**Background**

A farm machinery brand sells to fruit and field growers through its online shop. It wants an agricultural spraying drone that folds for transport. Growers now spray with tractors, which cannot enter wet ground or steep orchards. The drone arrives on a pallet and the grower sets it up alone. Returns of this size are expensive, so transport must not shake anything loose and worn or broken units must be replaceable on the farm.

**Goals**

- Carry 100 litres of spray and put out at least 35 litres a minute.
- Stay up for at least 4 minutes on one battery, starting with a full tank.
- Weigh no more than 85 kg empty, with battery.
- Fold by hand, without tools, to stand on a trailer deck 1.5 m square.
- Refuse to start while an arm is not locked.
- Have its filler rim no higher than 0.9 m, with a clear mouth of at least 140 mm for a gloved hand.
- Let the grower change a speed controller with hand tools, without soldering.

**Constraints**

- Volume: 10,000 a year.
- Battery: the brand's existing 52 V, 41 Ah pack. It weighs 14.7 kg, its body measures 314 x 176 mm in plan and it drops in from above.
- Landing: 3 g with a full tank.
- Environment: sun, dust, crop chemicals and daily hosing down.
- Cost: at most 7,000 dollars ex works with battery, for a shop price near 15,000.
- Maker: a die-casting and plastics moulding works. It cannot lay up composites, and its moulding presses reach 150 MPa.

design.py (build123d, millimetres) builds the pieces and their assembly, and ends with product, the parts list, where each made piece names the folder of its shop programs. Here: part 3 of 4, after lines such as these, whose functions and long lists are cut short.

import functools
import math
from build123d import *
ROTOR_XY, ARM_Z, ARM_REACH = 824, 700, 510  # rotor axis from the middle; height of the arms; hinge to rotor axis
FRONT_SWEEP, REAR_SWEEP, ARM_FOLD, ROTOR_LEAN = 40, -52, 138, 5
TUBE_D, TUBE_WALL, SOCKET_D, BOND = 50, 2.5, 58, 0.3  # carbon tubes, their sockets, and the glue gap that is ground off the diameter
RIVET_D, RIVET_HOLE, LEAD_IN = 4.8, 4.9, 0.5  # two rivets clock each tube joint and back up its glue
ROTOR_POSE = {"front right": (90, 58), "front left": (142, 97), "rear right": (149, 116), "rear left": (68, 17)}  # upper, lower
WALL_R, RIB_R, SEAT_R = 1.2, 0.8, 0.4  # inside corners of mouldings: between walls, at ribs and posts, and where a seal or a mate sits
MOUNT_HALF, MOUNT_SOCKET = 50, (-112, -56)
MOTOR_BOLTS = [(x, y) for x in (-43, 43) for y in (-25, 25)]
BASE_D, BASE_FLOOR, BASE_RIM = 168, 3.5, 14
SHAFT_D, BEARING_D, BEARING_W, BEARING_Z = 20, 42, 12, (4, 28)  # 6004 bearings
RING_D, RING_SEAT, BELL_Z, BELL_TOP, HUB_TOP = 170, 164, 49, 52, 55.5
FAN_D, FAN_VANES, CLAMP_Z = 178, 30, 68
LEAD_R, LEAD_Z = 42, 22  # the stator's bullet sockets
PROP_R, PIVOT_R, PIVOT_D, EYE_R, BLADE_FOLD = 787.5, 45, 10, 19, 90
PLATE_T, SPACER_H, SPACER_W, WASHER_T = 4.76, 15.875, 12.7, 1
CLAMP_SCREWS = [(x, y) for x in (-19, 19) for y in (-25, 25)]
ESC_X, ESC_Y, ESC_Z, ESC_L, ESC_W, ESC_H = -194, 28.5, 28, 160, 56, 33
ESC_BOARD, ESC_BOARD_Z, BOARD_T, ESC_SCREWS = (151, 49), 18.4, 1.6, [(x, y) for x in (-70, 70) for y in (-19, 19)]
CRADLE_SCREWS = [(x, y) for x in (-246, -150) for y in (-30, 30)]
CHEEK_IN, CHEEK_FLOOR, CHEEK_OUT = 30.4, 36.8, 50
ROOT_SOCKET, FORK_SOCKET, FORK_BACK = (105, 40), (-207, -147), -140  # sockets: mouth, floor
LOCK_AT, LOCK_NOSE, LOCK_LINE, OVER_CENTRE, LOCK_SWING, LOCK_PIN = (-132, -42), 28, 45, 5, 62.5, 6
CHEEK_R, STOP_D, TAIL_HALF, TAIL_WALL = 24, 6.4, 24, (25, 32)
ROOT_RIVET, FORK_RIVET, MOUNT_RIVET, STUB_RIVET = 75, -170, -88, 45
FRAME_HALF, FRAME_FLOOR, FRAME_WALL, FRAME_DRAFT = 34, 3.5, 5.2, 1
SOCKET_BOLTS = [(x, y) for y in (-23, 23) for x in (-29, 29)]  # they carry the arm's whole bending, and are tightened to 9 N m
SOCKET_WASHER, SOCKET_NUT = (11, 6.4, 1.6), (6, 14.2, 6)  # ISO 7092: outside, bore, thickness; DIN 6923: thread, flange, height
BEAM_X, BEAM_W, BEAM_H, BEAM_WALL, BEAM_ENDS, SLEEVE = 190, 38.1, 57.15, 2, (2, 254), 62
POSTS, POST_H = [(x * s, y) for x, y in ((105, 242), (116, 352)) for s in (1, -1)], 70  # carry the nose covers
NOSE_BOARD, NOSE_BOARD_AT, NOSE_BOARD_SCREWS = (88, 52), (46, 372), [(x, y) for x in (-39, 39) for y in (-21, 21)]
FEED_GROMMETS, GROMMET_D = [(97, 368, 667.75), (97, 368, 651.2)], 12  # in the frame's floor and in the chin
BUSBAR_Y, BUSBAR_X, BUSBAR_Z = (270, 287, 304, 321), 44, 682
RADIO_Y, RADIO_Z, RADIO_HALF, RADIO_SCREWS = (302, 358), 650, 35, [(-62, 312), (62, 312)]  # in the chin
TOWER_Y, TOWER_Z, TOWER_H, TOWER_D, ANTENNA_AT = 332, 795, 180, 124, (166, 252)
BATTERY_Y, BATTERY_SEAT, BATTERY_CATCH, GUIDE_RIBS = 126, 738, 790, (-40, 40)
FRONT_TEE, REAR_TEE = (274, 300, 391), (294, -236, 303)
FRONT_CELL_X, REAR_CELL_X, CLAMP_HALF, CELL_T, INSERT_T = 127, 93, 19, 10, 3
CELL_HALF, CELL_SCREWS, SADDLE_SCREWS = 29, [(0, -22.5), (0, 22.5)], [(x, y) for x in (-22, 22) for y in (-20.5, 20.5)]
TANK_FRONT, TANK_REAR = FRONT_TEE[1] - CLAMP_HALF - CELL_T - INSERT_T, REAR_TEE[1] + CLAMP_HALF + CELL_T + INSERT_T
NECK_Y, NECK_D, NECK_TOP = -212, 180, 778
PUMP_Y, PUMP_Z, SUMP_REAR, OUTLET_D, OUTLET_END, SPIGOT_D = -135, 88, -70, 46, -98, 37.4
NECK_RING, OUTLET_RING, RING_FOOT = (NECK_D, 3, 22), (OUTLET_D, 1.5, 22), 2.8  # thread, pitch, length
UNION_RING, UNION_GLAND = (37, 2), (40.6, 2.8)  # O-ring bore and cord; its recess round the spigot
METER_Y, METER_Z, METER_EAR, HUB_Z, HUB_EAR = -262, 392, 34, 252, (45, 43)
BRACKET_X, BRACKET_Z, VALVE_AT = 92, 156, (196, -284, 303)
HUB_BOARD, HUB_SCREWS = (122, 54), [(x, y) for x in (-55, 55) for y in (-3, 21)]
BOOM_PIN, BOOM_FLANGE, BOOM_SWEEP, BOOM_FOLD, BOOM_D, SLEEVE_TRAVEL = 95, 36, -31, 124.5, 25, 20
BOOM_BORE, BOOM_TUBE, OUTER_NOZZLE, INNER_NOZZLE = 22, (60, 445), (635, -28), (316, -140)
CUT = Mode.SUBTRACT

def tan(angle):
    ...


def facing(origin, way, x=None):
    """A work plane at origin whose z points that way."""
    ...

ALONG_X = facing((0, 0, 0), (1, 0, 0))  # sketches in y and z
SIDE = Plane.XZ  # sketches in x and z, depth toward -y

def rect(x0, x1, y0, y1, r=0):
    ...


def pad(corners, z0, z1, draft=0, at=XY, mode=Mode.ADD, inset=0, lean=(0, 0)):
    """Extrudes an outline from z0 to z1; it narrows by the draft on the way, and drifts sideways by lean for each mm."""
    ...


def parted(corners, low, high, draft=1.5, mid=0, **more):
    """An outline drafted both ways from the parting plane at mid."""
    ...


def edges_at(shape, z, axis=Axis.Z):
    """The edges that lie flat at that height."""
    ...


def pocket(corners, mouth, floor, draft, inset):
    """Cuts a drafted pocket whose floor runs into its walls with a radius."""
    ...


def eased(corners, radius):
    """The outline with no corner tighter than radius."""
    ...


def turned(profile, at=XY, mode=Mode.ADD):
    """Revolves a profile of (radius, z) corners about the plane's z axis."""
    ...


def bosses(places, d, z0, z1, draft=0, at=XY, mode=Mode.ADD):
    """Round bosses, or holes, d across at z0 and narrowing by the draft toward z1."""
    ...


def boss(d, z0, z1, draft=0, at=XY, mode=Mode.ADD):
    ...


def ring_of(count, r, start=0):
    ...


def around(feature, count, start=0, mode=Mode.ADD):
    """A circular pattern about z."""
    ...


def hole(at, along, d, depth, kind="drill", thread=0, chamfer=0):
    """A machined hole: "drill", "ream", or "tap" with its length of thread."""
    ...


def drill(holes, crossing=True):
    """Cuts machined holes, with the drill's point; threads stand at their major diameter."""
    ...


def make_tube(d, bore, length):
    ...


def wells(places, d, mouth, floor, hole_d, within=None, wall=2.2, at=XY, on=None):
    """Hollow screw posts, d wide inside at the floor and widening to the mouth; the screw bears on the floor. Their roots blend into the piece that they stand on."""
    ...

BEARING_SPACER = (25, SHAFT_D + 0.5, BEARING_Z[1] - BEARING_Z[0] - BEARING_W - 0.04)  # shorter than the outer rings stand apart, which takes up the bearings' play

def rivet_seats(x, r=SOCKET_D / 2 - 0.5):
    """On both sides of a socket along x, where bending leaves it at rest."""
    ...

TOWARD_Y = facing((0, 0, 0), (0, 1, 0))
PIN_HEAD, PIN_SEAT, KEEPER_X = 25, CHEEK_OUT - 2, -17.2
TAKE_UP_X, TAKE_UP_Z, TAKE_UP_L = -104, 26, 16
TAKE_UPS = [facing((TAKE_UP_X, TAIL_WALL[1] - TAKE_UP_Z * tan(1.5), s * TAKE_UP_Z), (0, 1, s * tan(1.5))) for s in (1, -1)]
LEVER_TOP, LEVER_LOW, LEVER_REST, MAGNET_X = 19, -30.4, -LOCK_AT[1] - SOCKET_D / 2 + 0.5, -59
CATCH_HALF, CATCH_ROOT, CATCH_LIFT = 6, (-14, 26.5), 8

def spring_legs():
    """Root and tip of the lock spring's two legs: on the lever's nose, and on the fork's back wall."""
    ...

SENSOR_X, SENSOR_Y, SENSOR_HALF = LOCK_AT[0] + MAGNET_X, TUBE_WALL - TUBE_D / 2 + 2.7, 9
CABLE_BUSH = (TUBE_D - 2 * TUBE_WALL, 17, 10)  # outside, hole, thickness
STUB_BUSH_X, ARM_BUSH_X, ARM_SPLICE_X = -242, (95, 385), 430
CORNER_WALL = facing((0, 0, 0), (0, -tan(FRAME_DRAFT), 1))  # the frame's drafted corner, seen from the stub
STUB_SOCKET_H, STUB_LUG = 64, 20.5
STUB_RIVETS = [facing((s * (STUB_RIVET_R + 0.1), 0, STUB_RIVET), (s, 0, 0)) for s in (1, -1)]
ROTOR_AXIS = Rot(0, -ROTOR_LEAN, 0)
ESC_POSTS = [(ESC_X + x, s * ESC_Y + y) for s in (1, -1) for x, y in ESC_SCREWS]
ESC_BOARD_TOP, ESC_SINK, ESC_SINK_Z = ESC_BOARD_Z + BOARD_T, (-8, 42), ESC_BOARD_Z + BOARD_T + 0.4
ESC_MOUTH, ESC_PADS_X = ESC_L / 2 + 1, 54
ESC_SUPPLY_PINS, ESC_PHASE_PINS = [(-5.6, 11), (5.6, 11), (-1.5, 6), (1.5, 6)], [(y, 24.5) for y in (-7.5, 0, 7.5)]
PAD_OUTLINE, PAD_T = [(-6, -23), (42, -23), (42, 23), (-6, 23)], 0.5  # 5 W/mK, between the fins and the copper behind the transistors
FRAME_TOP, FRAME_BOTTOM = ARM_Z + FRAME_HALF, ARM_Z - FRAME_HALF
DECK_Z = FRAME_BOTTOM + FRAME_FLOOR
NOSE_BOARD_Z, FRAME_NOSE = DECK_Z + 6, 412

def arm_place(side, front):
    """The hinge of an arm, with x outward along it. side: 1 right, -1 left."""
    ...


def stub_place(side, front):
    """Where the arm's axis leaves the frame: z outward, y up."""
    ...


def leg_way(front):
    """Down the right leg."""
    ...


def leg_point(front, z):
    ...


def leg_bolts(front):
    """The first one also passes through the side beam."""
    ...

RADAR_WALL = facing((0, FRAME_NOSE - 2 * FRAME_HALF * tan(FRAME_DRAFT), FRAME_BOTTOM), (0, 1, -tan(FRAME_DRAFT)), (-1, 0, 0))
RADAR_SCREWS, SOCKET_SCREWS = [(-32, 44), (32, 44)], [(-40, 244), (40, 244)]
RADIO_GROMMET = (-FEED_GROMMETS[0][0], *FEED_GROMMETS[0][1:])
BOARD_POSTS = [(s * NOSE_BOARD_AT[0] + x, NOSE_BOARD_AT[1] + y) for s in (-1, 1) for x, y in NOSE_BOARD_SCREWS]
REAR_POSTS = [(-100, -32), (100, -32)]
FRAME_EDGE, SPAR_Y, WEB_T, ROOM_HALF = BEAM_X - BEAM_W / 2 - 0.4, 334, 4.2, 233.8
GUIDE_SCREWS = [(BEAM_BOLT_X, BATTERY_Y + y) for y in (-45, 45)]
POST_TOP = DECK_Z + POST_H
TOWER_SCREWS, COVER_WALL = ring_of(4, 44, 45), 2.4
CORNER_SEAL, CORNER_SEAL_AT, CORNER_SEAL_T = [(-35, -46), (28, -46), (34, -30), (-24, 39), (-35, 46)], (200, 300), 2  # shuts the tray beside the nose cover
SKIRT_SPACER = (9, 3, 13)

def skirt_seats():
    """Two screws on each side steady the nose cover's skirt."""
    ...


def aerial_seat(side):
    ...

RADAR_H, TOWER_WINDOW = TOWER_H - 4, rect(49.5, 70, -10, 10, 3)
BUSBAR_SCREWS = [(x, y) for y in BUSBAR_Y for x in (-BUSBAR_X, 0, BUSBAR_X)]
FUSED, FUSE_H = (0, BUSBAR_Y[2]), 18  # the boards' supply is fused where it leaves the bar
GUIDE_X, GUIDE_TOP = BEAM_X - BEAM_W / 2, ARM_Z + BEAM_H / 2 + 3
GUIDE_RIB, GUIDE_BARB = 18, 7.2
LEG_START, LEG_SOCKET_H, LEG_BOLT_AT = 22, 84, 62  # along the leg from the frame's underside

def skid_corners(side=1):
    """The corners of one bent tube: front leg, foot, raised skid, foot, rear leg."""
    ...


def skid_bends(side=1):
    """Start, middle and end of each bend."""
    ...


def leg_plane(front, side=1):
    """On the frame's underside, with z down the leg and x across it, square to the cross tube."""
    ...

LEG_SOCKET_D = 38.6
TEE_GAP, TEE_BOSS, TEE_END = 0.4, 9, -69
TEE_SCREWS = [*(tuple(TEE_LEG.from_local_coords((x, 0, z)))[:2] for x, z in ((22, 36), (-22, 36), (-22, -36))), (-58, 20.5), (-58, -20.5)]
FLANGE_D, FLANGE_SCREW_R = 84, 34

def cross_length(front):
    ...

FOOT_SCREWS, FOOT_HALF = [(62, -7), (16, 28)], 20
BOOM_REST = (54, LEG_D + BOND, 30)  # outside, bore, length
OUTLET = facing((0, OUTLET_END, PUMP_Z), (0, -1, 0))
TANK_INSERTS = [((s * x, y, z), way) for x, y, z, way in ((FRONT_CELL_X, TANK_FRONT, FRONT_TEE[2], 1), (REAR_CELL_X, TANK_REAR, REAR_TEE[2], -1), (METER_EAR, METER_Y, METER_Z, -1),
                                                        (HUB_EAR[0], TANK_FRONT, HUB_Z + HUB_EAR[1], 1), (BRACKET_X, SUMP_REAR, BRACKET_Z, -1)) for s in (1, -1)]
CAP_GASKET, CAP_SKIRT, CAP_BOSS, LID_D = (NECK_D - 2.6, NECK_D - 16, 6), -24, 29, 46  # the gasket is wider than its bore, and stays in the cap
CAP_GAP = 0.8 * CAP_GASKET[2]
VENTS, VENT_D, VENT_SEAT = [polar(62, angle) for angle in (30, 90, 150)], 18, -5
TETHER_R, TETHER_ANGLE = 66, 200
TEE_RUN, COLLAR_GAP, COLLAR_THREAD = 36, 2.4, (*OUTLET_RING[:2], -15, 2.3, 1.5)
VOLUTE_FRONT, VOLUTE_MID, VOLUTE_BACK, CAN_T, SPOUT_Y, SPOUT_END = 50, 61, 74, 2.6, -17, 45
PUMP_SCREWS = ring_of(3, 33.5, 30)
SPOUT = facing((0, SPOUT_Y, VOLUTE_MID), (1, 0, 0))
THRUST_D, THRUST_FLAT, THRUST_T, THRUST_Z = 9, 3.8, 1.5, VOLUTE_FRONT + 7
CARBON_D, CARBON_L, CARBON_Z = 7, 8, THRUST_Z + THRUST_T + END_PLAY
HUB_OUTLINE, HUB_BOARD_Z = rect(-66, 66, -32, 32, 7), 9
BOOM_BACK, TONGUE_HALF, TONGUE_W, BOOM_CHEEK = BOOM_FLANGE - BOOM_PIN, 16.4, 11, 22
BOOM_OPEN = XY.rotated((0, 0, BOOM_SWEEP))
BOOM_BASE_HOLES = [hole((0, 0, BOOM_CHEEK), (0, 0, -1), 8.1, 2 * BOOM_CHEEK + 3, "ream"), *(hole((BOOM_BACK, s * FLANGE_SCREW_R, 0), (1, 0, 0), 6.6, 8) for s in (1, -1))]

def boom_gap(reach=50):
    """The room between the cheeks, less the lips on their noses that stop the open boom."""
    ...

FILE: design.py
def boom_hollows():
    cone = turned([(0, BOOM_BACK - 1), (38.6, BOOM_BACK - 1), (38.2, BOOM_BACK + 5), (19, -12), (0, -12)], ALONG_X, Mode.PRIVATE)
    return [cone & pad(rect(-50, 50, s * 19, s * 60), BOOM_BACK - 1, -17, 0.8, ALONG_X, Mode.PRIVATE) for s in (1, -1)]


def make_boom_base(cast=False):
    with BuildPart() as base:
        turned([(0, BOOM_BACK), (FLANGE_D / 2, BOOM_BACK), (FLANGE_D / 2, BOOM_BACK + 5), (21.5, -11), (0, -10)], ALONG_X)
        parted([(-20, -14.5, 2), (39, -14.5, 3), (39, 12, 6), (-10, 12, 2)], -BOOM_CHEEK, BOOM_CHEEK, 1, at=BOOM_OPEN)
        add([boom_gap(), *boom_hollows()], mode=CUT)
        if not cast:
            drill(BOOM_BASE_HOLES)
    return base.part


BOOM_COLLAR, BOOM_ROOT_END, BOOM_SEAT = (43, 48), 122, 100  # along the boom
COLLAR_CHAMFER = 1  # clears the radius in the sleeve
BOOM_ROOT_HOLES = [hole((0, 0, BOOM_ROOT_END), (0, 0, -1), BOOM_D, BOOM_ROOT_END - BOOM_TUBE[0]), *(hole((0, s * (TONGUE_HALF + 0.2), 0), (0, -s, 0), 6, 10, "tap", 8.5) for s in (1, -1))]


def make_boom_root(cast=False):
    """z runs along the boom and y up. Hose and cable enter between its two tongues."""
    with BuildPart() as root:
        turned([(10.3, BOOM_COLLAR[0]), (26.1, BOOM_COLLAR[0]), (26.3, BOOM_COLLAR[1] - COLLAR_CHAMFER), (26.3 - COLLAR_CHAMFER, BOOM_COLLAR[1]), (15.8, BOOM_COLLAR[1]), (14.9, BOOM_ROOT_END), (9.4, BOOM_ROOT_END)])
        for side in (1, -1):
            pad(rect(-TONGUE_W, TONGUE_W, side * 10.4, side * (TONGUE_HALF + BOOM_COLLAR[0] * tan(0.55)), 1), BOOM_COLLAR[0], -9, 0.55)
        if not cast:
            drill(BOOM_ROOT_HOLES)
    return root.part


SLEEVE_FLANGE = BOOM_COLLAR[1] + 2.6
BOOM_SPRING = dict(wire=2.5, outer=40, active_coils=6, free_length=66, fitted_length=BOOM_SEAT - SLEEVE_FLANGE)


def make_boom_sleeve():
    with BuildPart() as sleeve:
        z = BOOM_COLLAR[1]
        turned([(27, 22), (29, 22), (29.4, z), (28.9, 84), (26.9, 84), (26.5, SLEEVE_FLANGE, WALL_R), (16.2, SLEEVE_FLANGE), (16.1, z), (26.55, z, WALL_R)])
    return sleeve.part


def make_boom_cone():
    with BuildPart() as cone:
        z = SLEEVE_FLANGE + SLEEVE_TRAVEL
        turned([(23.6, z), (25.8 - LEAD_IN, z), (25.8, z + LEAD_IN), (25.2, 102, 12), (17.4, BOOM_ROOT_END), (14.95, BOOM_ROOT_END), (15.05, BOOM_ROOT_END - 5), (16.5, BOOM_ROOT_END - 5), (23, 101.5, 10)])
        room = turned([(17.4, BOOM_SEAT), (24, BOOM_SEAT), (23, 104), (17, 118)], mode=Mode.PRIVATE)
        around(room & pad(rect(10, 30, -0.7, 0.7), BOOM_SEAT - 1, 120, -1, mode=Mode.PRIVATE), 6)  # the spring's seat
    return cone.part


def make_boom_tube():
    with BuildPart() as tube:
        add(make_tube(BOOM_D - BOND, BOOM_BORE, BOOM_TUBE[1] - BOOM_TUBE[0]))
        pad(rect(-4, 4, -226, -200, 3.9), 0, -20, at=TOWARD_Y, mode=CUT)  # the inner atomizer's lead leaves here
    return tube.part


BOOM_BUSH_X, BOOM_BUSH_T, BOOM_BUSH_HOLES = 64, 3, [(10, 0, 3.6), (4.8, 0, -6.2)]  # hose and cable


def make_boom_bush():
    with BuildPart() as bush:
        boss(BOOM_BORE, 0, BOOM_BUSH_T)
        for d, *at in BOOM_BUSH_HOLES:
            bosses([at], d, 0, BOOM_BUSH_T, mode=CUT)
    return bush.part


# The shells that carry an atomizer on the boom: side outline, screws, the atomizer's place, and where the tube ends
SHELL_WALL, SHELL_HALF, SHELL_GAP, HOUSING_D = 2.2, 30, 0.3, 42
HEAD_SHELL = ([(436, -19, 3), (470, -24, 10), (575, -16, 10), (604, -34.2, 4), (665, -34.2, 4), (663, 2, 14), (590, 28, 40), (540, 38, 30), (480, 38, 20), (436, 18, 3)], [(484, 22), (574, 14), (640, -8)], OUTER_NOZZLE, BOOM_TUBE[1])
DROP_SHELL = ([(248, 30, 9), (248, -20, 20), (285, -146.2, 3), (346, -146.2, 4), (346, -122, 12), (298, -14, 20), (298, 30, 9)], [(273, 20), (266, -34), (322, -100)], INNER_NOZZLE, 400)


def shell_openings(shell, hand):
    """For the tube, the atomizer and, in the head, the hose."""
    _, _, (x, y), tube_end = shell
    bores = [turned(rect(0, (BOOM_D - BOND) / 2, 200, tube_end), ALONG_X, Mode.PRIVATE), turned(rect(0, HOUSING_D / 2, y - 50, y - 3), facing((x, 0, 0), (0, 1, 0)), Mode.PRIVATE)]
    return bores + [pad(rect(478, 545, -80, -8), 0, hand * 8, 3, mode=Mode.PRIVATE)] * (shell is HEAD_SHELL)

def make_shell(shell, hand):
    """One half: x along the boom, y up; hand 1 lies on +z and takes the screws' heads."""
    plan, screws, (x, y), _ = shell
    with BuildPart() as half:
        pad(plan, 0, hand * 26, 1.5)
        pad(plan, hand * 26, hand * SHELL_HALF, 30, inset=26 * tan(1.5))
        skin = half.part
        if shell is HEAD_SHELL:
            turned([(0, 399.5), (BOOM_D / 2 + 3, 400), (BOOM_D / 2 + 3.6, 438), (0, 438)], ALONG_X)
            split(bisect_by=facing((0, 0, 0), (0, 0, hand)))
            fillet(half.edges().filter_by(GeomType.ELLIPSE), RIB_R)
        room = eased(plan, 6)
        pad(room, 0, hand * 25.4, 1.5, mode=CUT, inset=SHELL_WALL)
        pocket(room, hand * 25.4, hand * (SHELL_HALF - SHELL_WALL), 30, SHELL_WALL + 25.4 * tan(1.5))
        pad(rect(x - 18, x + 18, y, y + 1.5), hand * (SHELL_HALF - 1), hand * 9, 0.6)  # keeps the atomizer's flange down
        fillet(half.edges(Select.NEW).sort_by(Axis.Y)[-1], RIB_R)
        if hand > 0:
            wells(screws, 7.4, SHELL_HALF + 1, SHELL_WALL, 3.8, skin, on=half)
        else:
            bosses(screws, 7, 0, 1 - SHELL_HALF, -0.6)
            fillet(half.edges(Select.NEW), RIB_R)
            bosses(screws, 2.8, 0, SHELL_WALL - SHELL_HALF, 0.5, mode=CUT)
        add(shell_openings(shell, hand), mode=CUT)
        split(bisect_by=facing((0, 0, hand * SHELL_GAP), (0, 0, hand)))
    return half.part


# An atomizer's z = 0 is the top of its housing
HOUSING_H, FEED_Z, FEED_TIP, DISC_Z, SPINDLE_END = 44, -51, 40, -64, -66
ATOMIZER_SCREWS = [(0, -12.5), (0, 12.5)]
FEED = facing((0, 0, FEED_Z), (-1, 0, 0))


def make_atomizer_housing():
    with BuildPart() as housing:
        r, slim = HOUSING_D / 2, (HOUSING_H - 3) * tan(1)
        turned([(r - 2.1, 0), (r + 2, 0), (r + 1.9, -3), (r, -3, SEAT_R), (r - slim, -HOUSING_H), (5, -HOUSING_H), (5.1, 2.2 - HOUSING_H), (r - slim - 2.1, 2.2 - HOUSING_H, WALL_R)])
        bosses(ATOMIZER_SCREWS, 3.3, -HOUSING_H, 3 - HOUSING_H, -1, mode=CUT)
    return housing.part


def make_atomizer_motor():
    with BuildPart() as motor:
        z = 2.2 - HOUSING_H
        boss(35, z, -12)
        chamfer(edges_at(motor, z), LEAD_IN)
        boss(6.06, z, -20, mode=CUT)
        bosses(ATOMIZER_SCREWS, 3, z, z + 7, mode=CUT)
    return motor.part


def make_atomizer_rotor():
    with BuildPart() as rotor:
        boss(6, -20.05, SPINDLE_END)
        pad(rect(2.3, 4, -4, 4), SPINDLE_END, -54, mode=CUT)
        boss(3, SPINDLE_END, SPINDLE_END + 9, mode=CUT)
    return rotor.part


def make_feed_cup():
    with BuildPart() as cup:
        turned([(0, -HOUSING_H), (21.8, -HOUSING_H), (22, FEED_Z), (21.8, -59), (0, -59)])
        turned([(0, 18), (5.4, 18), (5.4, 27), (4, 27.5), (4, 34), (4.6, 34.3), (3.7, FEED_TIP), (0, FEED_TIP)], FEED)
        fillet(cup.edges(Select.NEW), RIB_R)
        boss(39.4, -59, -HOUSING_H - 2.2, 1, mode=CUT)
        fillet(edges_at(cup, -HOUSING_H - 2.2), WALL_R)
        boss(5.6, FEED_TIP, 17, 0.5, FEED, CUT)
        bosses(ATOMIZER_SCREWS, 3.3, -HOUSING_H, -HOUSING_H - 3, -1, mode=CUT)
        boss(7, -HOUSING_H, -HOUSING_H - 3, -1, mode=CUT)
    return cup.part


def make_atomizer_disc():
    with BuildPart() as disc:
        turned([(1.7, SPINDLE_END - 2.2), (16, SPINDLE_END - 2.2), (24, DISC_Z - 2), (40, DISC_Z - 2), (40, DISC_Z), (23.5, DISC_Z), (15.5, SPINDLE_END), (5.4, SPINDLE_END), (5.2, -60), (3.06, -60), (3, SPINDLE_END), (1.7, SPINDLE_END)])
        pad(rect(2.3, 3.5, -2.4, 2.4), SPINDLE_END, -60, 0.6)  # drives on the shaft's flat
        around(pad(rect(24, 39, -0.7, 0.7), DISC_Z - 1, DISC_Z + 3, 2, mode=Mode.PRIVATE), 24)
    return disc.part


# ---------------------------------------------------------------- fitting: where each copy sits, what holds it, and the order

PLACES, BODIES, NAMED = {}, {"frame": []}, {}
JOINS, JOINTS, STOPS, SPRINGS, DRIVES, LIMBS = [], [], [], [], [], []
FLIP, UP, DOWN = Rot(180, 0, 0), Vector(0, 0, 1), Vector(0, 0, -1)
SIDES = {1: "right", -1: "left"}
ARMS = {f"{'front' if front else 'rear'} {SIDES[side]}": (side, front) for front in (True, False) for side in SIDES}


def spot(place, x=0, y=0, z=0):
    return [round(v, 3) for v in (place * Pos(x, y, z)).position]


def toward(place, x=0, y=0, z=0):
    return [round(v, 6) + 0.0 for v in ((place * Pos(x, y, z)).position - place.position)]


def put(piece, place, body="frame", join=None):
    """Places one more copy of a piece, and returns its name."""
    PLACES.setdefault(piece, []).append(place)
    copy = f"{piece}-{len(PLACES[piece])}"
    BODIES.setdefault(body, []).append(copy)
    if join:
        JOINS.append([copy, *join])
    return copy


class Station:
    """The steps in which one sub-assembly is put together."""

    def __init__(self, name, body="frame"):
        self.name, self.body, self.steps = name, body, []

    def step(self, copies, way=None, travel=60, **how):
        self.steps.append({"put": copies, **({"from": list(way), "travel": travel} if way else {}), **how})

    def fit(self, piece, place, way=None, travel=60, join=None, body=None, **how):
        copy = put(piece, place, body or self.body, join)
        self.step([copy], way, travel, **how)
        return copy

    def fasten(self, piece, place, spots=((0, 0),), z=0, travel=40, body=None):
        """Screws or nuts that bear at height z of the place, and come from above it."""
        copies = [put(piece, place * Pos(x, y, z), body or self.body) for x, y in spots]
        self.step(copies, toward(place, z=1), travel)
        return copies

    def bolt(self, screw, nut, place, spots, head_z, nut_z):
        self.fasten(screw, place, spots, head_z, head_z - nut_z + 16)
        self.fasten(nut, place * FLIP, [(x, -y) for x, y in spots], -nut_z, 15)

    def rivet(self, piece, place, seats, socket):
        for seat in seats:
            self.fit(piece, place * seat.location, toward(place * seat.location, z=1), 12, (socket, "stake"))

    def take(self, other, way=None, travel=60, **how):
        self.steps.append({"group": other.name, "steps": other.steps})
        self.step(["@" + other.name], way, travel, **how)


def hinge(name, on, place, **more):
    JOINTS.append({"name": name, "type": "hinge", "on": on, "moves": name, "at": spot(place), "axis": toward(place, z=1), **more})


def fit_stator(name, seat, arm):
    unit, up, down = Station(name + " stator", arm), toward(seat, z=1), toward(seat, z=-1)
    base = unit.fit("Motor base", seat)
    NAMED[name, "stator"] = unit.fit("Stator", seat, up, join=(base, "press"))
    rings = []
    for z, way in zip(BEARING_Z, (down, up)):
        if rings:
            unit.fit("Bearing spacer", seat * Pos(0, 0, z - BEARING_SPACER[2] - 0.02), up, 30, body=name)
        rings.append(put("Bearing inner ring", seat * Pos(0, 0, z), name))
        unit.step([put("Bearing outer ring", seat * Pos(0, 0, z), arm, (base, "press")), rings[-1]], way, 30)
    NAMED[name, "shaft"] = unit.fit("Motor shaft", seat, down, 70, body=name)
    JOINS.extend([ring, NAMED[name, "shaft"], "press"] for ring in rings)
    return unit


def fit_rotor(station, name, seat, arm):
    up, rotor = toward(seat, z=1), Station(name + " bell", name)
    bell = rotor.fit("Rotor bell", seat)
    magnets = rotor.fit("Magnet ring", seat, toward(seat, z=-1), 20, (bell, "press"))
    station.take(rotor, up)
    station.fasten("Shaft nut", seat, z=HUB_TOP, travel=25, body=name)
    station.fit("Fan cover", seat, up, 25, body=name)
    DRIVES.append({"joint": name, "by": [NAMED[name, "stator"], magnets], "rated": 14, "peak": 24, "speed": 3100 * 6, "brake": False})


def fit_propeller(station, name, seat, hand, inverted):
    unit, up, low = Station(name + " propeller", name), toward(seat, z=1), CLAMP_Z + PLATE_T
    pivots = [seat * Rot(0, 0, angle) * Pos(PIVOT_R, 0, 0) for angle in (0, 180)]
    unit.fit("Clamp plate", seat * Pos(0, 0, CLAMP_Z))
    unit.fasten("Blade bolt", seat * FLIP, ring_of(2, PIVOT_R), -CLAMP_Z, 45)
    spacers = [unit.fit("Clamp spacer", seat * Pos(0, y, low), up, 20) for x, y in CLAMP_SCREWS if x > 0]
    for k, pivot in enumerate(pivots):
        joint, middle = f"{name} blade {k + 1}", pivot * Pos(0, 0, low + SPACER_H / 2) * (FLIP if inverted else Pos())
        washer = unit.fit("Blade washer", pivot * Pos(0, 0, low), up, 40)
        skins, piece = Station(joint, joint), "Blade CCW" if hand > 0 else "Blade CW"
        under = skins.fit(piece + " underside", middle)
        over = skins.fit(piece, middle, toward(middle, z=1), 20, (under, "glue"))
        blade = over if inverted else under
        unit.take(skins, up, 40)
        unit.fit("Blade washer", pivot * Pos(0, 0, low + SPACER_H - WASHER_T), up, 40)
        hinge(joint, name, middle, range=[-BLADE_FOLD, BLADE_FOLD], holds_by=[washer, blade], after={name: STOWED[name]})  # in flight its own pull keeps it straight
        STOPS.extend({"joint": joint, "at": way * BLADE_FOLD, "between": [blade, spacers[(way > 0) ^ k ^ inverted]]} for way in (1, -1))
    unit.fit("Clamp plate", seat * Pos(0, 0, low + SPACER_H), up, 30)
    unit.fasten("Lock nut M8", seat, ring_of(2, PIVOT_R), low + SPACER_H + PLATE_T, 20)
    station.take(unit, up, 20)
    station.fasten("Screw M5x35", seat, CLAMP_SCREWS, low + SPACER_H + PLATE_T, body=name)


def fold_sense(side, front):
    """Front arms fold back, rear arms forward: 1 if that is anticlockwise from above."""
    return -side if front else side


def rotors_of(arm):
    """Name, hand, whether inverted, and the angle from the arm at which its blades stand."""
    side, front = ARMS[arm]
    heading = math.degrees(math.atan2(*toward(arm_place(side, front), 1)[1::-1]))
    return [(f"{arm} {level} rotor", -fold_sense(side, front) * way, way < 0, angle - heading) for level, way, angle in zip(("upper", "lower"), (1, -1), ROTOR_POSE[arm])]


def stowed(arm):
    """Both blades of each rotor laid together, trailing the arm as it folds."""
    pose = {}
    for name, _, _, angle in rotors_of(arm):
        pose |= {name: round((-60 * fold_sense(*ARMS[arm]) - 90 - angle + 180) % 360 - 180), f"{name} blade 1": BLADE_FOLD - 6, f"{name} blade 2": 6 - BLADE_FOLD}
    return pose


STOWED = {joint: value for arm in ARMS for joint, value in stowed(arm).items()}


def fit_controllers(station, arm, place, tube):
    unit, out = Station(arm + " controllers", station.body), toward(place, z=1)
    cradle = unit.fit("ESC cradle", place, join=(tube, "clamp"))
    unit.fit("ESC gasket", place * Pos(ESC_X, 0, ESC_Z), out, 20, (cradle, "glue"))
    for y in (ESC_Y, -ESC_Y):
        seat = place * Pos(ESC_X, y, ESC_Z)
        level = "upper" if seat.position.Z > ARM_Z else "lower"
        card = Station(f"{arm} {level} board", station.body)
        board = card.fit("ESC board", seat * Pos(0, 0, ESC_BOARD_TOP) * FLIP)
        socket = card.fit("ESC socket", seat, toward(place, 1), 30, (board, "solder"))
        NAMED[arm, level, "esc"] = socket, seat
        unit.take(card, out)
        case = Station(f"{arm} {level} case", station.body)
        shell = case.fit("ESC case", seat)
        case.fit("Thermal pad", seat * Pos(0, 0, ESC_SINK_Z - PAD_T), toward(place, z=-1), 30, (shell, "glue"))
        JOINS.append([socket, shell, "glue"])
        case.fit("ESC window", seat * Pos(-ESC_L / 2, 0, 0) * ALONG_X.location, toward(place, z=-1), 35, (shell, "glue"))
        unit.take(case, out, 30)
    unit.fasten("Screw M3x10", place * FLIP, ESC_POSTS, 2 - ESC_Z - ESC_BOARD_Z)
    unit.fit("Light lens", place * Pos(ESC_X - ESC_L / 2 - 0.3, 0, ESC_Z), out, 40, (cradle, "glue"))
    station.take(unit, out)
    station.fit("ESC fairing", place, toward(place, z=-1), join=(tube, "clamp"))
    station.fasten("Tapping screw 3.5x16", place * FLIP, CRADLE_SCREWS, 3)


def fit_arm(station, arm, socket):
    side, front = ARMS[arm]
    body, place = arm + " arm", arm_place(side, front)
    joint, tip, out, inward = place * (Pos() if fold_sense(side, front) > 0 else FLIP), place * Pos(ARM_REACH, 0, 0), toward(place, 1), toward(place, -1)
    along = lambda x: place * Pos(x, 0, 0) * ALONG_X.location

    stub = station.fit("Front stub tube" if front else "Rear stub tube", stub_place(side, front) * Pos(0, 0, 0.5), out, 80, (socket, "glue"))
    station.rivet("Long rivet", stub_place(side, front), STUB_RIVETS, socket)
    NAMED[arm, "stub bush"] = station.fit("Cable bush", along(STUB_BUSH_X), out, 110, (stub, "glue"))
    NAMED[arm, "sensor"] = station.fit("Lock sensor", joint, out, 70, (stub, "glue")), joint
    collar = place * Pos(FORK_SOCKET[0] - CATCH_HALF - 1, 0, 0) * Rot(0, 0, 90 - 90 * fold_sense(side, front)) * ALONG_X.location
    hook = station.fit("Lock catch", collar, out, 90, (stub, "glue"))
    LIMBS.append({"name": arm + " catch", "of": hook, "box": [[-60, 16, -7], [-28, 30, 7]], "at": spot(collar, *CATCH_ROOT), "axis": toward(collar, z=-1), "range": [0, CATCH_LIFT]})
    fork = station.fit("Hinge fork", joint, out, 80, (stub, "glue"))
    station.rivet("Rivet", place, rivet_seats(FORK_RIVET), fork)

    unit = Station(body, body)
    tube = unit.fit("Arm tube", along(ROOT_SOCKET[1]))
    NAMED[arm, "bushes"] = [unit.fit("Cable bush", along(x), way, 90, (tube, "glue")) for x, way in zip(ARM_BUSH_X, (inward, out))]
    root = unit.fit("Arm root", joint, inward, 80, (tube, "glue"))
    unit.rivet("Rivet", place, rivet_seats(ROOT_RIVET), root)
    for end in (joint, joint * FLIP):
        unit.fit("Hinge bush", end, toward(end, z=1), 20, (root, "press"))
    unit.rivet("Rivet", tip, rivet_seats(MOUNT_RIVET), unit.fit("Motor mount", tip, out, 80, (tube, "glue")))
    fit_controllers(unit, arm, tip * Rot(90 * side, 0, 0), tube)
    station.take(unit, out, 160)

    for end in (joint, joint * FLIP):
        station.fit("Hinge pin", end, toward(end, z=1), 35, (fork, "press"))
        station.fasten("Flange screw M6x12", end, [(KEEPER_X, 0)], CHEEK_OUT, 20)
    for seat in TAKE_UPS:
        stop, = station.fasten("Set screw M6x16", joint * seat.location, z=TAKE_UP_L + TAIL_HALF - TAKE_UP_Z * tan(1) - seat.origin.Y, travel=20)
        station.fasten("Lock nut M6", joint * seat.location, travel=15)
    lock, catch = joint * Pos(*LOCK_AT), Station(arm + " lock")
    lever = catch.fit("Lock lever", lock, body=arm + " lock")
    catch.fit("Lock magnet", lock * Pos(MAGNET_X, LEVER_REST - 0.2, 0) * SIDE.location, toward(lock, y=1), 10, (lever, "glue"), arm + " lock")
    spring = catch.fit("Lock spring", lock, toward(lock, z=1), 15)
    station.take(catch, toward(joint, -0.15, -1), 50)
    station.fit("Lock pin", lock * Pos(0, 0, -40), toward(lock, z=1), 85, (fork, "press"))
    hinge(arm + " lock", "frame", lock, range=[0, LOCK_SWING], after={arm + " catch": CATCH_LIFT}, holds_by=[hook, lever])
    same_side = {joint_name: value for joint_name, value in STOWED.items() if SIDES[side] in joint_name}
    hinge(body, "frame", joint, range=[0, ARM_FOLD], after={arm + " catch": CATCH_LIFT, arm + " lock": LOCK_SWING, **same_side}, holds_by=[lever, root])
    STOPS.extend([*({"joint": body, "at": at, "between": [root, on]} for at, on in ((0, stop), (ARM_FOLD, fork))), *({"joint": arm + " lock", "at": at, "between": [lever, fork]} for at in (0, LOCK_SWING))])
    (_, on_lever), (_, on_fork) = spring_legs()
    SPRINGS.append({"copy": spring, "from": ["frame", spot(lock, *on_fork)], "to": [arm + " lock", spot(lock, *on_lever)]})


def fit_motors(station, arm):
    """They close the mount once the arm's harness lies in it."""
    (side, front), body = ARMS[arm], arm + " arm"
    axis = arm_place(side, front) * Pos(ARM_REACH, 0, 0) * ROTOR_AXIS
    for name, _, inverted, _ in rotors_of(arm):
        seat = NAMED[name, "seat"] = axis * (FLIP if inverted else Pos()) * Pos(0, 0, MOUNT_HALF) * Rot(0, 0, 180 * ((side > 0) ^ inverted))
        station.take(fit_stator(name, seat, body), toward(seat, z=1), 35)
    station.fasten("Screw M6x120", axis, MOTOR_BOLTS, MOUNT_HALF + BASE_FLOOR, 125, body)
    station.fasten("Lock nut M6", axis * FLIP, MOTOR_BOLTS, MOUNT_HALF + BASE_FLOOR, 15, body)
    for name, _, inverted, angle in rotors_of(arm):
        NAMED[name, "hub"] = axis * Rot(0, 0, angle) * (FLIP if inverted else Pos()) * Pos(0, 0, MOUNT_HALF)
        hinge(name, body, axis)
        fit_rotor(station, name, NAMED[name, "hub"], body)


def fit_frame(station):
    beams = [put("Side beam", Pos(side * BEAM_X, 0, ARM_Z) * Rot(0, 90 - 90 * side, 0)) for side in SIDES]
    NAMED[True, "frame"] = station.fit("Front frame", Pos())
    station.step(beams, (0, -1, 0), 70)
    NAMED[False, "frame"] = station.fit("Rear frame", Pos(), (0, -1, 0), 70)
    JOINS.extend([beam, NAMED[front, "frame"], "glue"] for beam in beams for front in (True, False))
    for arm, (side, front) in ARMS.items():
        place, wall = stub_place(side, front), stub_place(side, front) * CORNER_WALL.location
        socket = station.fit("Stub socket", place, toward(place, z=1), 20)
        for spots in (SOCKET_BOLTS[:2], SOCKET_BOLTS[2:]):
            station.step([put("Socket nut", wall * Pos(x, y, -FRAME_WALL) * FLIP) for x, y in spots], toward(wall, y=1), 70)
            station.fasten("Socket washer", wall, spots, STUB_LUG, 10)
            station.fasten("Socket screw", wall, spots, STUB_LUG + SOCKET_WASHER[2], 40)
        fit_arm(station, arm, socket)
    for side in SIDES:
        guide = Pos(side * GUIDE_X, BATTERY_Y, 0) * Rot(0, 0, 90 - 90 * side)
        NAMED[side, "guide"] = station.fit("Battery guide", guide, UP, 70)
        LIMBS.append({"name": SIDES[side] + " battery tab", "of": NAMED[side, "guide"], "box": [[-GUIDE_BARB - 1, -17, BATTERY_SEAT + 6], [1, 17, BATTERY_CATCH + 30]],
                      "at": spot(guide, -1.35, 0, BATTERY_SEAT + 2), "axis": toward(guide, y=1), "range": [0, 5.5]})
        station.fasten("Tapping screw 3.5x9.5", Pos(), [(side * x, y) for x, y in GUIDE_SCREWS], GUIDE_TOP)


def fit_electronics(station):
    for piece, at in (("Frame grommet", FEED_GROMMETS[0]), ("Radio grommet", RADIO_GROMMET)):
        station.fit(piece, Pos(at), UP, 70, (NAMED[True, "frame"], "snap"))
    station.fit("Radio", Pos(), DOWN, 30)
    station.fasten("Screw M4x10", Pos(), RADIO_SCREWS, DECK_Z)
    for side in SIDES:
        station.fit("Radio aerial", aerial_seat(side).location, (side, 0, 0), 15)
    station.fasten("Cover post", Pos(), REAR_POSTS, DECK_Z, 70)
    station.fasten("Screw M4x12", Rot(0, 180, 0), REAR_POSTS, -FRAME_BOTTOM)
    NAMED["socket"] = station.fit("Battery socket", Pos(), UP, 80)
    station.fasten("Screw M5x12", Rot(0, 180, 0), SOCKET_SCREWS, -FRAME_BOTTOM)
    NAMED["busbars"] = [station.fit("Busbar", Pos(0, y, BUSBAR_Z), UP, 130) for y in BUSBAR_Y]
    bare, fused = [p for p in BUSBAR_SCREWS if p != FUSED], Pos(*FUSED, BUSBAR_Z + PLATE_T)
    NAMED["terminals"] = dict(zip(bare, station.fasten("Button screw M6x16", Pos(), bare, BUSBAR_Z + PLATE_T)))
    station.fasten("Terminal fuse", fused)
    NAMED["terminals"][FUSED], = station.fasten("Button screw M6x12", fused, z=FUSE_H)
    for piece, side in (("Flight board", -1), ("Power board", 1)):
        station.fit(piece, Pos(side * NOSE_BOARD_AT[0], NOSE_BOARD_AT[1], NOSE_BOARD_Z), UP, 70)
    station.fasten("Screw M3x8", Pos(), BOARD_POSTS, NOSE_BOARD_Z + BOARD_T)
    station.fit("Front radar", RADAR_WALL.location, (0, 1, 0), 20)
    station.fasten("Screw M4x12", RADAR_WALL.location * Rot(0, 180, 0), RADAR_SCREWS, FRAME_WALL, 15)


def fit_covers(station):
    station.fasten("Cover post", Pos(), POSTS, DECK_Z, 70)
    station.fit("Socket seal", Pos(), UP, 60, (NAMED["socket"], "glue"))
    for side in SIDES:
        station.fit("Corner seal", Pos(side * CORNER_SEAL_AT[0], CORNER_SEAL_AT[1], FRAME_TOP + CORNER_SEAL_T * (side < 0)) * Rot(0, 90 - 90 * side, 0), UP, 10, (NAMED[True, "frame"], "glue"))
    chin = station.fit("Chin cover", Pos(), DOWN, 50)
    station.fit("Chin grommet", Pos(FEED_GROMMETS[1]) * FLIP, DOWN, 20, (chin, "snap"))
    station.fasten("Screw M4x12", Rot(0, 180, 0), POSTS, 2.2 - FRAME_BOTTOM)
    nose, tower = Station("nose"), Pos(0, TOWER_Y, TOWER_Z)
    nose.fit("Nose cover", Pos())
    nose.fit("Tower radar", tower, UP, 20)
    nose.fasten("Screw M4x10", tower * FLIP, TOWER_SCREWS, COVER_WALL)
    nose.fit("Radome", tower, UP, 190)
    nose.fasten("Button screw M3x8", tower, TOWER_SCREWS, RADAR_H + COVER_WALL)
    for side in SIDES:
        place = Pos(side * ANTENNA_AT[0], ANTENNA_AT[1], TOWER_Z)
        nose.fit("Satellite antenna", place, UP, 25)
        nose.fasten("Lock nut M10", place * FLIP, z=COVER_WALL, travel=20)
    for seat in skirt_seats():
        station.fit("Skirt spacer", seat.offset(-COVER_WALL - SKIRT_SPACER[2]).location, seat.z_dir, 10, (NAMED[True, "frame"], "glue"))
    station.take(nose, UP, 160)
    for seat in skirt_seats():
        station.fasten("Button screw M3x20", seat.location, travel=25)
    station.fit("Rear cover", Pos(), UP, 20)
    station.fasten("Screw M4x12", Pos(), POSTS + REAR_POSTS, POST_TOP + 2.2)


def on_wall(at, way):
    """On a tank boss: z away from the wall, y up."""
    return facing(at, (0, way, 0), (-way, 0, 0)).location * Pos(0, 0, INSERT_T)


def pump_place(side):
    return facing((0, PUMP_Y, PUMP_Z), (side, 0, 0), (0, 0, 1)).location


def fit_union(station, place):
    """Collar, ring and O-ring go onto the spigot first; place is the end of the socket that will take it."""
    way = toward(place, z=-1)
    station.fit("Union collar", place * Pos(0, 0, COLLAR_GAP), way, 25)
    ring = station.fit("Union ring", place, way, 25)
    station.fit("Union O-ring", place * Pos(0, 0, -UNION_GLAND[1] / 2), way, 25)
    return ring


def fit_pump(side):
    name, place = SIDES[side] + " pump", pump_place(side)
    unit, out = Station(name), toward(place, z=1)
    volute = unit.fit("Pump volute", place)
    JOINS.append([fit_union(unit, place * Pos(0, 0, TEE_RUN)), volute, "snap"])
    unit.fit("Pump spindle", place * Pos(0, 0, VOLUTE_FRONT + 2), out, 30, (volute, "press"))
    unit.fit("Thrust washer", place * Pos(0, 0, THRUST_Z), out, 50)
    wheel = Station(name + " impeller", name)
    impeller = wheel.fit("Impeller", place)
    wheel.fit("Impeller bush", place * Pos(0, 0, CARBON_Z), toward(place, z=-1), 15, (impeller, "glue"))
    wheel.fit("Impeller magnet", place * Pos(0, 0, 79), out, 25, (impeller, "glue"))
    unit.take(wheel, out, 50)
    unit.fit("Pump O-ring", place * Pos(0, 0, VOLUTE_BACK - 0.8), out, 30)
    unit.fit("Pump can", place, out, 35)
    motor = NAMED[name] = [put("Pump motor", place), put("Pump rotor", place, name)]
    unit.step(motor, out, 30)
    unit.fasten("Tapping screw 3.5x16", place, PUMP_SCREWS, VOLUTE_BACK + CAN_T + 3, 20)
    unit.fit("Pump bracket", Pos(side * BRACKET_X, PUMP_Y, PUMP_Z) * ALONG_X.location, (0, 1, 1), 45, (motor[0], "snap"))
    elbow = Pos((place * SPOUT.location * Pos(0, 0, SPOUT_END)).position) * Rot(0, 0, -90 - 28 * side)
    NAMED[side, "elbow"] = unit.fit("Hose elbow", elbow, UP, 15, (volute, "weld")), elbow
    hinge(name, "frame", place)
    DRIVES.append({"joint": name, "by": motor, "rated": 0.15, "peak": 0.3, "speed": 9000 * 6, "brake": False})
    return unit


def fit_tank():
    unit = Station("tank")
    tank = unit.fit("Tank", Pos())
    for k, (at, way) in enumerate(TANK_INSERTS):
        unit.fit("Hanger boss" if k < 4 else "Tank boss", on_wall(at, way) * Pos(0, 0, -INSERT_T), (0, way, 0), 20, (tank, "weld"))  # spin-welded
    unit.fit("Filler neck", Pos(0, NECK_Y, NECK_TOP - NECK_RING[2]), UP, 10, (tank, "weld"))
    unit.fit("Tank outlet", OUTLET.offset(-OUTLET_RING[2]).location, OUTLET.z_dir, 10, (tank, "weld"))
    NAMED["cells"] = [(unit.fit("Load cell", on_wall(at, way), (0, way, 0), 12), on_wall(at, way)) for at, way in TANK_INSERTS[:4]]  # shimmed to stop upright
    inlet, middle = Station("inlet"), Pos(0, PUMP_Y, PUMP_Z)
    tee = inlet.fit("Inlet tee", middle)
    JOINS.append([fit_union(inlet, OUTLET.location), tee, "snap"])
    inlet.fit("Strainer", middle * TOWARD_Y.location * Pos(0, 0, 54), (0, 1, 0), 15, (tee, "weld"))
    unit.take(inlet, (0, -1, 0), 70)
    for side in SIDES:
        unit.take(fit_pump(side), (side, 0, 0), 25)
    unit.fasten("Button screw M6x12", on_wall((0, SUMP_REAR, BRACKET_Z), -1), ring_of(2, BRACKET_X), 3.4, 15)
    meter = NAMED["meter"] = on_wall((0, METER_Y, METER_Z), -1)
    unit.fit("Flow meter", meter, (0, -1, 0), 80)
    unit.fasten("Button screw M6x12", meter, ring_of(2, METER_EAR), 3)
    hub = NAMED["hub"] = on_wall((0, TANK_FRONT, HUB_Z), 1)
    unit.fit("Hub base", hub, (0, 1, 0), 20)
    unit.fasten("Button screw M6x12", hub * Pos(0, HUB_EAR[1]), ring_of(2, HUB_EAR[0]), 3)
    unit.fit("Payload board", hub * Pos(0, 0, HUB_BOARD_Z), (0, 1, 0), 20)
    unit.fit("Hub lid", hub, (0, 1, 0), 30)
    unit.fasten("Tapping screw 2.9x9.5", hub, HUB_SCREWS, HUB_BOARD_Z + BOARD_T + 1.8)
    return unit


def fit_cap():
    unit, place = Station("cap"), Pos(0, NECK_Y, NECK_TOP + CAP_GAP)
    cap = unit.fit("Tank cap", place)
    unit.fit("Cap gasket", place * Pos(0, 0, -CAP_GASKET[2]), DOWN, 30, (cap, "press"))
    for x, y in VENTS:
        body = unit.fit("Vent body", place * Pos(x, y, 2.6), UP, 10, (cap, "snap"))
        unit.fit("Vent valve", place * Pos(x, y, 2.6 + VENT_SEAT), DOWN, 30, (body, "snap"))
    unit.fit("Cap lid", place * Pos(0, 0, CAP_BOSS) * Rot(0, 0, TETHER_ANGLE), UP, 15, (cap, "snap"))
    return unit


def tee_place(side, front):
    """x outward along the cross tube, y up in the plane of the legs."""
    (x, y, z), way = FRONT_TEE if front else REAR_TEE, leg_way(front)
    return Plane((side * x, y, z), x_dir=(side, 0, 0), z_dir=Vector(side, 0, 0).cross(Vector(0, -way.Y, -way.Z))).location


def fit_skid(side):
    unit, bends = Station(SIDES[side] + " skid"), skid_bends(side)
    skid = NAMED[side, "skid"] = unit.fit(SIDES[side].title() + " skid", Pos())
    leg = leg_plane(True, side).location
    rest = (leg_point(True, REAR_TEE[2]) - leg_point(True, FRAME_BOTTOM)).length - BOOM_REST[2] / 2
    NAMED[side, "rest"] = unit.fit("Boom rest", leg * Pos(0, 0, rest), toward(leg, z=-1), rest + 20, (skid, "glue"))
    for front, (far, middle, foot) in ((True, bends[0]), (False, bends[-1][::-1])):
        leg = leg_plane(front, side).location
        unit.fit(f"{'Front' if front else 'Rear'} {SIDES[side]} leg socket", leg, toward(leg, z=-1), 70)
        seat = LEG_SOCKET_D / 2 + (LEG_SOCKET_H - LEG_BOLT_AT + 4) * tan(0.7)
        unit.bolt("Screw M6x50", "Lock nut M6", leg * Pos(0, 0, LEG_BOLT_AT) * ALONG_X.location, [(0, 0)], seat, -seat)
        heading = (skid_corners(side)[1 if front else -2] - foot).normalized()
        place = Plane(foot, x_dir=heading, z_dir=heading.cross(far - foot)).location
        for piece, hand in (("Foot pad A", 1), ("Foot pad B", -1)):
            unit.fit(piece, place, toward(place, z=hand), 30, (skid, "clamp"))
        unit.bolt("Screw M5x25", "Lock nut M5", place, FOOT_SCREWS, TEE_BOSS, -TEE_BOSS)
    return unit

def fit_undercarriage():
    unit = Station("undercarriage")
    unit.take(fit_tank())
    for front, way, cells in ((True, 1, NAMED["cells"][:2]), (False, -1, NAMED["cells"][2:])):
        end, (_, y, z) = "Front" if front else "Rear", FRONT_TEE if front else REAR_TEE
        cross = Station(end.lower() + " cross tube")
        tube = NAMED[front, "cross"] = cross.fit(end + " cross tube", Pos(-cross_length(front) / 2, y, z) * ALONG_X.location)
        NAMED[front, "hung"] = facing((0, y, z), (0, way, 0), (-way, 0, 0)).location
        cross.fit("Lamp" if front else "Rear radar", NAMED[front, "hung"], (1, 0, 0), 300, (tube, "clamp"))
        for side in () if front else SIDES:
            cross.fit(SIDES[side].title() + " valve", Pos(side * VALVE_AT[0], *VALVE_AT[1:]), (side, 0, 0), 100, (tube, "clamp"))
        clamps = [place * Pos(0, 0, CELL_T + CLAMP_HALF) for _, place in cells]
        for place in clamps:
            unit.fit("Tank saddle", place * FLIP, (0, way, 0), 30, (tube, "clamp"))
            unit.fasten("Screw M5x25", place, CELL_SCREWS, -TEE_GAP)
        unit.take(cross, (0, way, 0), 16)
        for place in clamps:
            unit.fit("Saddle cap", place, (0, way, 0), 30, (tube, "clamp"))
            unit.fasten("Screw M5x18", place, SADDLE_SCREWS, TEE_BOSS)
    for side in SIDES:
        unit.take(fit_skid(side), (side, 0, 0), 80)
        for front in (True, False):
            place = tee_place(side, front)
            for part, hand in (("body", side), ("cap", -side)):
                half = unit.fit(f"{'Front' if front else 'Rear'} {SIDES[side]} tee {part}", place, join=(NAMED[side, "skid"], "clamp"), path=[toward(place, z=15.7 * hand), toward(place, 120)])
                JOINS.append([half, NAMED[front, "cross"], "clamp"])
            unit.fasten("Screw M5x18", place * Rot(90 + 90 * side, 0, 0), [(x, -side * y) for x, y in TEE_SCREWS], TEE_BOSS, 20)
    return unit


def fit_atomizer(name, place, boom):
    unit = Station(name, boom)
    housing = unit.fit("Atomizer housing", place)
    motor = [put("Atomizer motor", place, boom), put("Atomizer rotor", place, name)]
    unit.step(motor, UP, 70)
    cup = unit.fit("Feed cup", place, DOWN, 30)
    unit.fasten("Screw M3x10", place * FLIP, ATOMIZER_SCREWS, HOUSING_H + 2.2)
    unit.fit("Atomizer disc", place, DOWN, 20, body=name)
    unit.fasten("Screw M3x8", place * FLIP, z=2.2 - SPINDLE_END, body=name)
    hinge(name, boom, place)
    # 80 W in, 63 W at the shaft: 0.04 N m at full speed (1 l/min), rising to the motor's 0.14 N m at 4300 rpm (over 10 l/min)
    DRIVES.append({"joint": name, "by": motor, "rated": 0.04, "peak": 0.14, "speed": 15000 * 6, "brake": False})
    NAMED[name] = motor[0], cup, place
    return unit, housing


def fit_boom(station, side):
    name, pin = SIDES[side] + " boom", Pos(side * (REAR_TEE[0] + BOOM_PIN), *REAR_TEE[1:])
    joint = pin * Rot(0, 90 - 90 * side, 0)
    place = NAMED[name] = pin * Rot(0, 0, BOOM_SWEEP if side > 0 else 180 - BOOM_SWEEP)
    base = station.fit("Boom base", joint, (side, 0, 0), 20)
    station.fasten("Button screw M6x12", joint * ALONG_X.location, ring_of(2, FLANGE_SCREW_R), BOOM_BACK + 6.1, 15)
    unit, along, out, upright = Station(name, name), place * ALONG_X.location, toward(place, 1), place * Rot(90, 0, 0)
    root = NAMED[side, "boom root"] = unit.fit("Boom root", along)
    sleeve = unit.fit("Boom sleeve", along, out, 110, body=name + " lock")
    spring = unit.fit("Boom spring", along * Pos(0, 0, SLEEVE_FLANGE), out, 80)
    cone = unit.fit("Boom cone", along, out, 60, (root, "glue"))
    spar = Station(name + " tube", name)
    tube = NAMED[side, "boom tube"] = spar.fit("Boom tube", along * Pos(0, 0, BOOM_TUBE[0]), join=(root, "glue"))
    NAMED[side, "boom bush"] = spar.fit("Boom bush", along * Pos(0, 0, BOOM_BUSH_X), toward(place, -1), 15, (tube, "glue"))
    unit.take(spar, out, 70)
    for which, piece, (_, screws, (x, z), _) in (("inner", "Drop shell", DROP_SHELL), ("outer", "Head shell", HEAD_SHELL)):
        halves = [unit.fit(piece + " B", upright, toward(upright, z=-1), 30, (tube, "clamp"))]
        atomizer, housing = fit_atomizer(f"{SIDES[side]} {which} atomizer", place * Pos(x, 0, z), name)
        unit.take(atomizer, toward(upright, z=1), 40)
        halves.append(unit.fit(piece + " A", upright, toward(upright, z=1), 30, (tube, "clamp")))
        unit.fasten("Tapping screw 3.5x16", upright, screws, SHELL_WALL)
        JOINS.extend([half, housing, "clamp"] for half in halves)
    station.take(unit, out, 60)
    for end in (joint, joint * FLIP):
        station.fasten("Shoulder screw", end, z=TONGUE_HALF + 6.5, travel=15, body=name)
    hinge(name, "frame", joint, range=[0, BOOM_FOLD], after={name + " lock": SLEEVE_TRAVEL}, holds_by=[sleeve, base])
    JOINTS.append({"name": name + " lock", "type": "slide", "on": name, "moves": name + " lock", "at": spot(place, SLEEVE_FLANGE), "axis": out, "range": [0, SLEEVE_TRAVEL]})
    STOPS.extend({"joint": joint_name, "at": at, "between": pair} for joint_name, at, pair in (
        (name, 0, [root, base]), (name, BOOM_FOLD, [halves[side < 0], NAMED[side, "rest"]]), (name + " lock", 0, [sleeve, root]), (name + " lock", SLEEVE_TRAVEL, [sleeve, cone])))
    SPRINGS.append({"copy": spring, "from": [name + " lock", spot(place, SLEEVE_FLANGE)], "to": [name, spot(place, BOOM_SEAT)]})


def fit_aircraft():
    line = Station("aircraft")
    fit_frame(line)
    fit_electronics(line)
    for arm in ARMS:
        fit_motors(line, arm)
    line.take(fit_undercarriage(), DOWN, 200)
    for side in SIDES:
        for front in (True, False):
            beam, *inner = [(side * x, y) for x, y in leg_bolts(front)]
            line.bolt("Screw M6x80", "Lock nut M6", Pos(), [beam], FRAME_TOP, FRAME_BOTTOM - 5)
            line.bolt("Screw M6x18", "Lock nut M6", Pos(), inner, DECK_Z, FRAME_BOTTOM - 5)
        fit_boom(line, side)
    fit_covers(line)
    for arm in ARMS:
        for name, hand, inverted, _ in rotors_of(arm):
            fit_propeller(line, name, NAMED[name, "hub"], hand, inverted)
    line.take(fit_cap(), UP, 30)
    battery = line.fit("Battery", Pos(0, BATTERY_Y, 0), UP, 290)
    JOINS.extend([battery, NAMED[side, "guide"], "snap"] for side in SIDES)
    return line.steps


# ---------------------------------------------------------------- wires and hoses
# VBAT   52 V, 500 A with all rotors at their rating: battery (fuse, precharge and main switch inside) - socket - four busbars
#        Arm harness (124 A) - splice - sealed socket - ESC board (62 A, its own 12 V and 3.3 V) - plugged phase leads (72 A) - rotor motor
#        25 A terminal fuse on a busbar - board supply - power board
# VPAY   52 V, 13 A (15 A from a sagging pack): power board, 20 A fuse - payload feed - payload board, with a fuse for each branch: side harnesses to
#        pumps (3.1 A, 5 A fuse), atomizers (1.5 A, 2.5 A fuse) and valves (0.2 A), centre harness to the lamp (0.5 A); valves and lamp share a 2 A fuse
# 12 V   three 1 A converters on the power board: flight board with radio, antennas and lock sensors; front radar; tower radar
#        one on the payload board: flow meter and rear radar; its 3.3 V feeds the four load cells
# Wet    the controllers lie in sealed cases; the nose is sealed from above and drained; the payload board's plugs face down and are greased
# Stop   the pilot's stop comes by radio: the flight board halts the controllers and opens the battery's main switch over CAN; a lost link
#        ends the spraying and brings the aircraft home; a lock lever that is not home blocks the start

VOLTS, ESC_AMPS, PHASE_AMPS = 52, 62, 72
RADIO_PINS = ("+12V", "RADIO_TX", "RADIO_RX", "GND")
LINK_PINS = ANTENNA_PINS = ("+12V", "CAN_H", "CAN_L", "GND")
BATTERY_PINS, CELL_PINS, LAMP_PINS = LINK_PINS[1:], ("+3V3", "GND", "CELL_P", "CELL_N"), ("V_SWITCHED", "LOW_LAMP")
FEED_PINS, CENTRE_PINS = (*["VPAY"] * 3, "CAN_H", *["GND"] * 3, "CAN_L"), (*LAMP_PINS, *LINK_PINS, *LINK_PINS)
CABLE_D = {"2x0.14": 2.8, "3x0.14": 3, "4x0.14": 3.4, "3x0.5": 4.8, "8x0.5": 7.6}
BULLET = {"amps": 120, "mm2": 10}  # 6 mm gold-plated contacts
HARNESSES = []


def arm_pins(arm):
    return "+12V", "ESC_H", "ESC_L", "GND", "LOCK_" + arm.upper().replace(" ", "_")


def radar_pins(rail):
    return "+12V_" + rail, *LINK_PINS[1:]


def side_units(side):
    """What one side harness reaches: its nets and amps."""
    hand = SIDES[side][0].upper()
    motors = {unit: ((f"V_{unit.upper()}_{hand}", "GND", f"{unit.upper()}_{hand}"), amps) for unit, amps in (("pump", 3.1), ("inner", 1.5), ("outer", 1.5))}
    return {**motors, "valve": (("V_SWITCHED", "LOW_VALVE_" + hand), 0.2), "front cell": (CELL_PINS, 0.01), "rear cell": (CELL_PINS, 0.01)}


def side_pins(side):
    return *(net for nets, _ in side_units(side).values() for net in nets), None


def power_pair(starts, ends, size, amps):
    return [[net, start, far, f"{size} silicone {colour}", amps] for net, colour, start, far in zip(("VBAT", "GND"), ("red", "black"), starts, ends)]


def cable(start, far, nets, amps, pins=range(1, 9), far_pins=range(1, 9)):
    """A thin jacketed cable that bears spray and washing; only its supply cores carry the amps."""
    colour = lambda net: "red" if net[0] in "V+" else {"GND": "black", "LOW": "blue"}.get(net[:3]) or {"_H": "yellow", "_L": "green", "_N": "green"}.get(net[-2:], "white")
    cores = [[net, str(a), str(b), colour(net), amps if colour(net) in ("red", "black", "blue") else 0.01] for net, a, b in zip(nets, pins, far_pins)]
    kind = f"{len(nets)}x{0.5 if amps > 2 else 0.14}"
    return {"kind": kind + (" twisted pair" if any(net.endswith("_H") for net in nets) else "") + " PUR cable", "d": CABLE_D[kind], "from": start, "to": far, "cores": cores}


def fan_out(plug, units):
    """The cables from one plug's pins, in turn, to several units."""
    pins = iter(range(1, 21))
    return [cable(plug, unit, nets, amps, pins) for unit, (nets, amps) in units.items()]


def end(copy, by, at, out, place=Pos(), row=None, **more):
    return {"on": copy, "by": by, "at": spot(place, *at), "out": toward(place, *out), **({"row": toward(place, *row)} if row else {}), **more}


def hold(at, along, place=Pos(), **how):
    return {**how, "at": spot(place, *at), "along": toward(place, *along)}


def way(place, *points):
    return [spot(place, *p) for p in points]


def covered(cover, *via):
    return {"via": list(via), "cover": cover}


def harness(name, after, ends, holds, runs, **contents):
    HARNESSES.append({"name": name, "after": after, "ends": ends, "holds": holds, "runs": runs, **contents})


def terminal(x, y, out):
    return end(NAMED["terminals"][x, y], "ring M6", (x, y, BUSBAR_Z + PLATE_T + FUSE_H * ((x, y) == FUSED)), out, row=UP)


def wire_arm(arm, socket, signal_length):
    s, front = ARMS[arm]
    place, (sensor, joint) = arm_place(s, front), NAMED[arm, "sensor"]
    tip, (plus, minus) = place * Pos(ARM_REACH, 0, 0), BUSBAR_Y[2:] if front else BUSBAR_Y[:2]
    ends = {"plus": terminal(s * BUSBAR_X, plus, (s, 0, 0)), "minus": terminal(s * BUSBAR_X, minus, (s, 0, 0)), "signal": {"board": "Flight board-1", "ref": socket, "keyed": "label"},
            "sensor": end(sensor, "lead", (SENSOR_X - SENSOR_HALF, SENSOR_Y, 0), (-1, 0.4, 0), joint, UP)}
    ends["splice"] = {"by": "splice", "body": arm + " arm", **hold((ARM_SPLICE_X, 0, 0), (1, 0, 0), place)}
    holds = {"split": hold((s * 116, *((308, 706) if front else (284, 689))), (s, -0.15 if front else 0.25, 0.1 * front))}
    for name, bush, x in zip(("stub", "root", "tip"), (NAMED[arm, "stub bush"], *NAMED[arm, "bushes"]), (STUB_BUSH_X, *ARM_BUSH_X)):
        holds[name] = hold((x + CABLE_BUSH[2] / 2, 0, 0), (1, 0, 0), place, by=bush)
    frame = [[s * 166, 301, 708], [s * 203, 307, 707]] if front else [[s * 164, 299, 690], [s * 186, 285, 693], [s * 192, 255, 699], [s * 185, 204, 700], [s * 184, 18, 700], [s * 206, -33, 700]]
    runs = [["plus", 65, "split"], ["minus", 65, "split"], covered("sleeve", "signal", signal_length, [s * 14 - 40, SPAR_Y + 3, 744 + 7 * front], [s * 66, (plus + minus) / 2, 726], "split"),
            covered("ties", "split", 173 if front else 663, *frame, "stub"), covered("braid", "stub", 338, spot(joint, -50, 6), "root", 298, "tip", 40, "splice"), ["stub", 44, "sensor"]]
    supply, high, low, ground, lock = arm_pins(arm)
    wires = power_pair(("plus.1", "minus.1"), ("splice.1", "splice.2"), "25 mm2", 2 * ESC_AMPS)
    cables = [cable("signal", "sensor", (supply, ground, lock), 0.02, (1, 4, 5)), cable("signal", "splice", (high, low), 0, (2, 3), (3, 4))]
    for level, up in (("upper", 1), ("lower", -1)):
        (header, seat), rotor = NAMED[arm, level, "esc"], f"{arm} {level} rotor"
        beside = lambda *points: way(tip, *((x, -s * y, up * z) for x, y, z in points))
        ends[level], phases = (end(header, "bullet", (ESC_MOUTH, 0, pins[0][1]), (1, 0, 0), seat, pins={str(k + 1): spot(seat, ESC_MOUTH, *p) for k, p in enumerate(pins)}, **BULLET)
                               for pins in (ESC_SUPPLY_PINS, ESC_PHASE_PINS))
        runs.append(["splice", 192, *beside((-45, 2, 6), (-16, 12, 7), (-13, 32, 7), (-35, 44, 8), (-58, 44, 12), (-85, 40, 25)), level])
        wires += power_pair(("splice.1", "splice.2"), (level + ".1", level + ".2"), "AWG8", ESC_AMPS)
        cables.append(cable("splice", level, (high, low), 0, (3, 4), (3, 4)))
        motor = end(NAMED[rotor, "stator"], "bullet", (0, LEAD_R, LEAD_Z), DOWN, NAMED[rotor, "seat"], (1, 0, 0), pitch=7.5, after=NAMED[rotor, "stator"], **BULLET)
        harness(rotor.capitalize() + " phases", f"@{rotor} stator", {"esc": phases, "motor": motor}, {}, [["esc", 122, *beside((-60, 44.5, 28), (-28, 43, 28)), "motor"]],
                wires=[[net, f"esc.{k + 1}", f"motor.{k + 1}", "10 mm2 silicone black", PHASE_AMPS] for k, net in enumerate("UVW")])
    harness(arm.capitalize() + " arm", "Power board-1", ends, holds, runs, wires=wires, cables=cables)
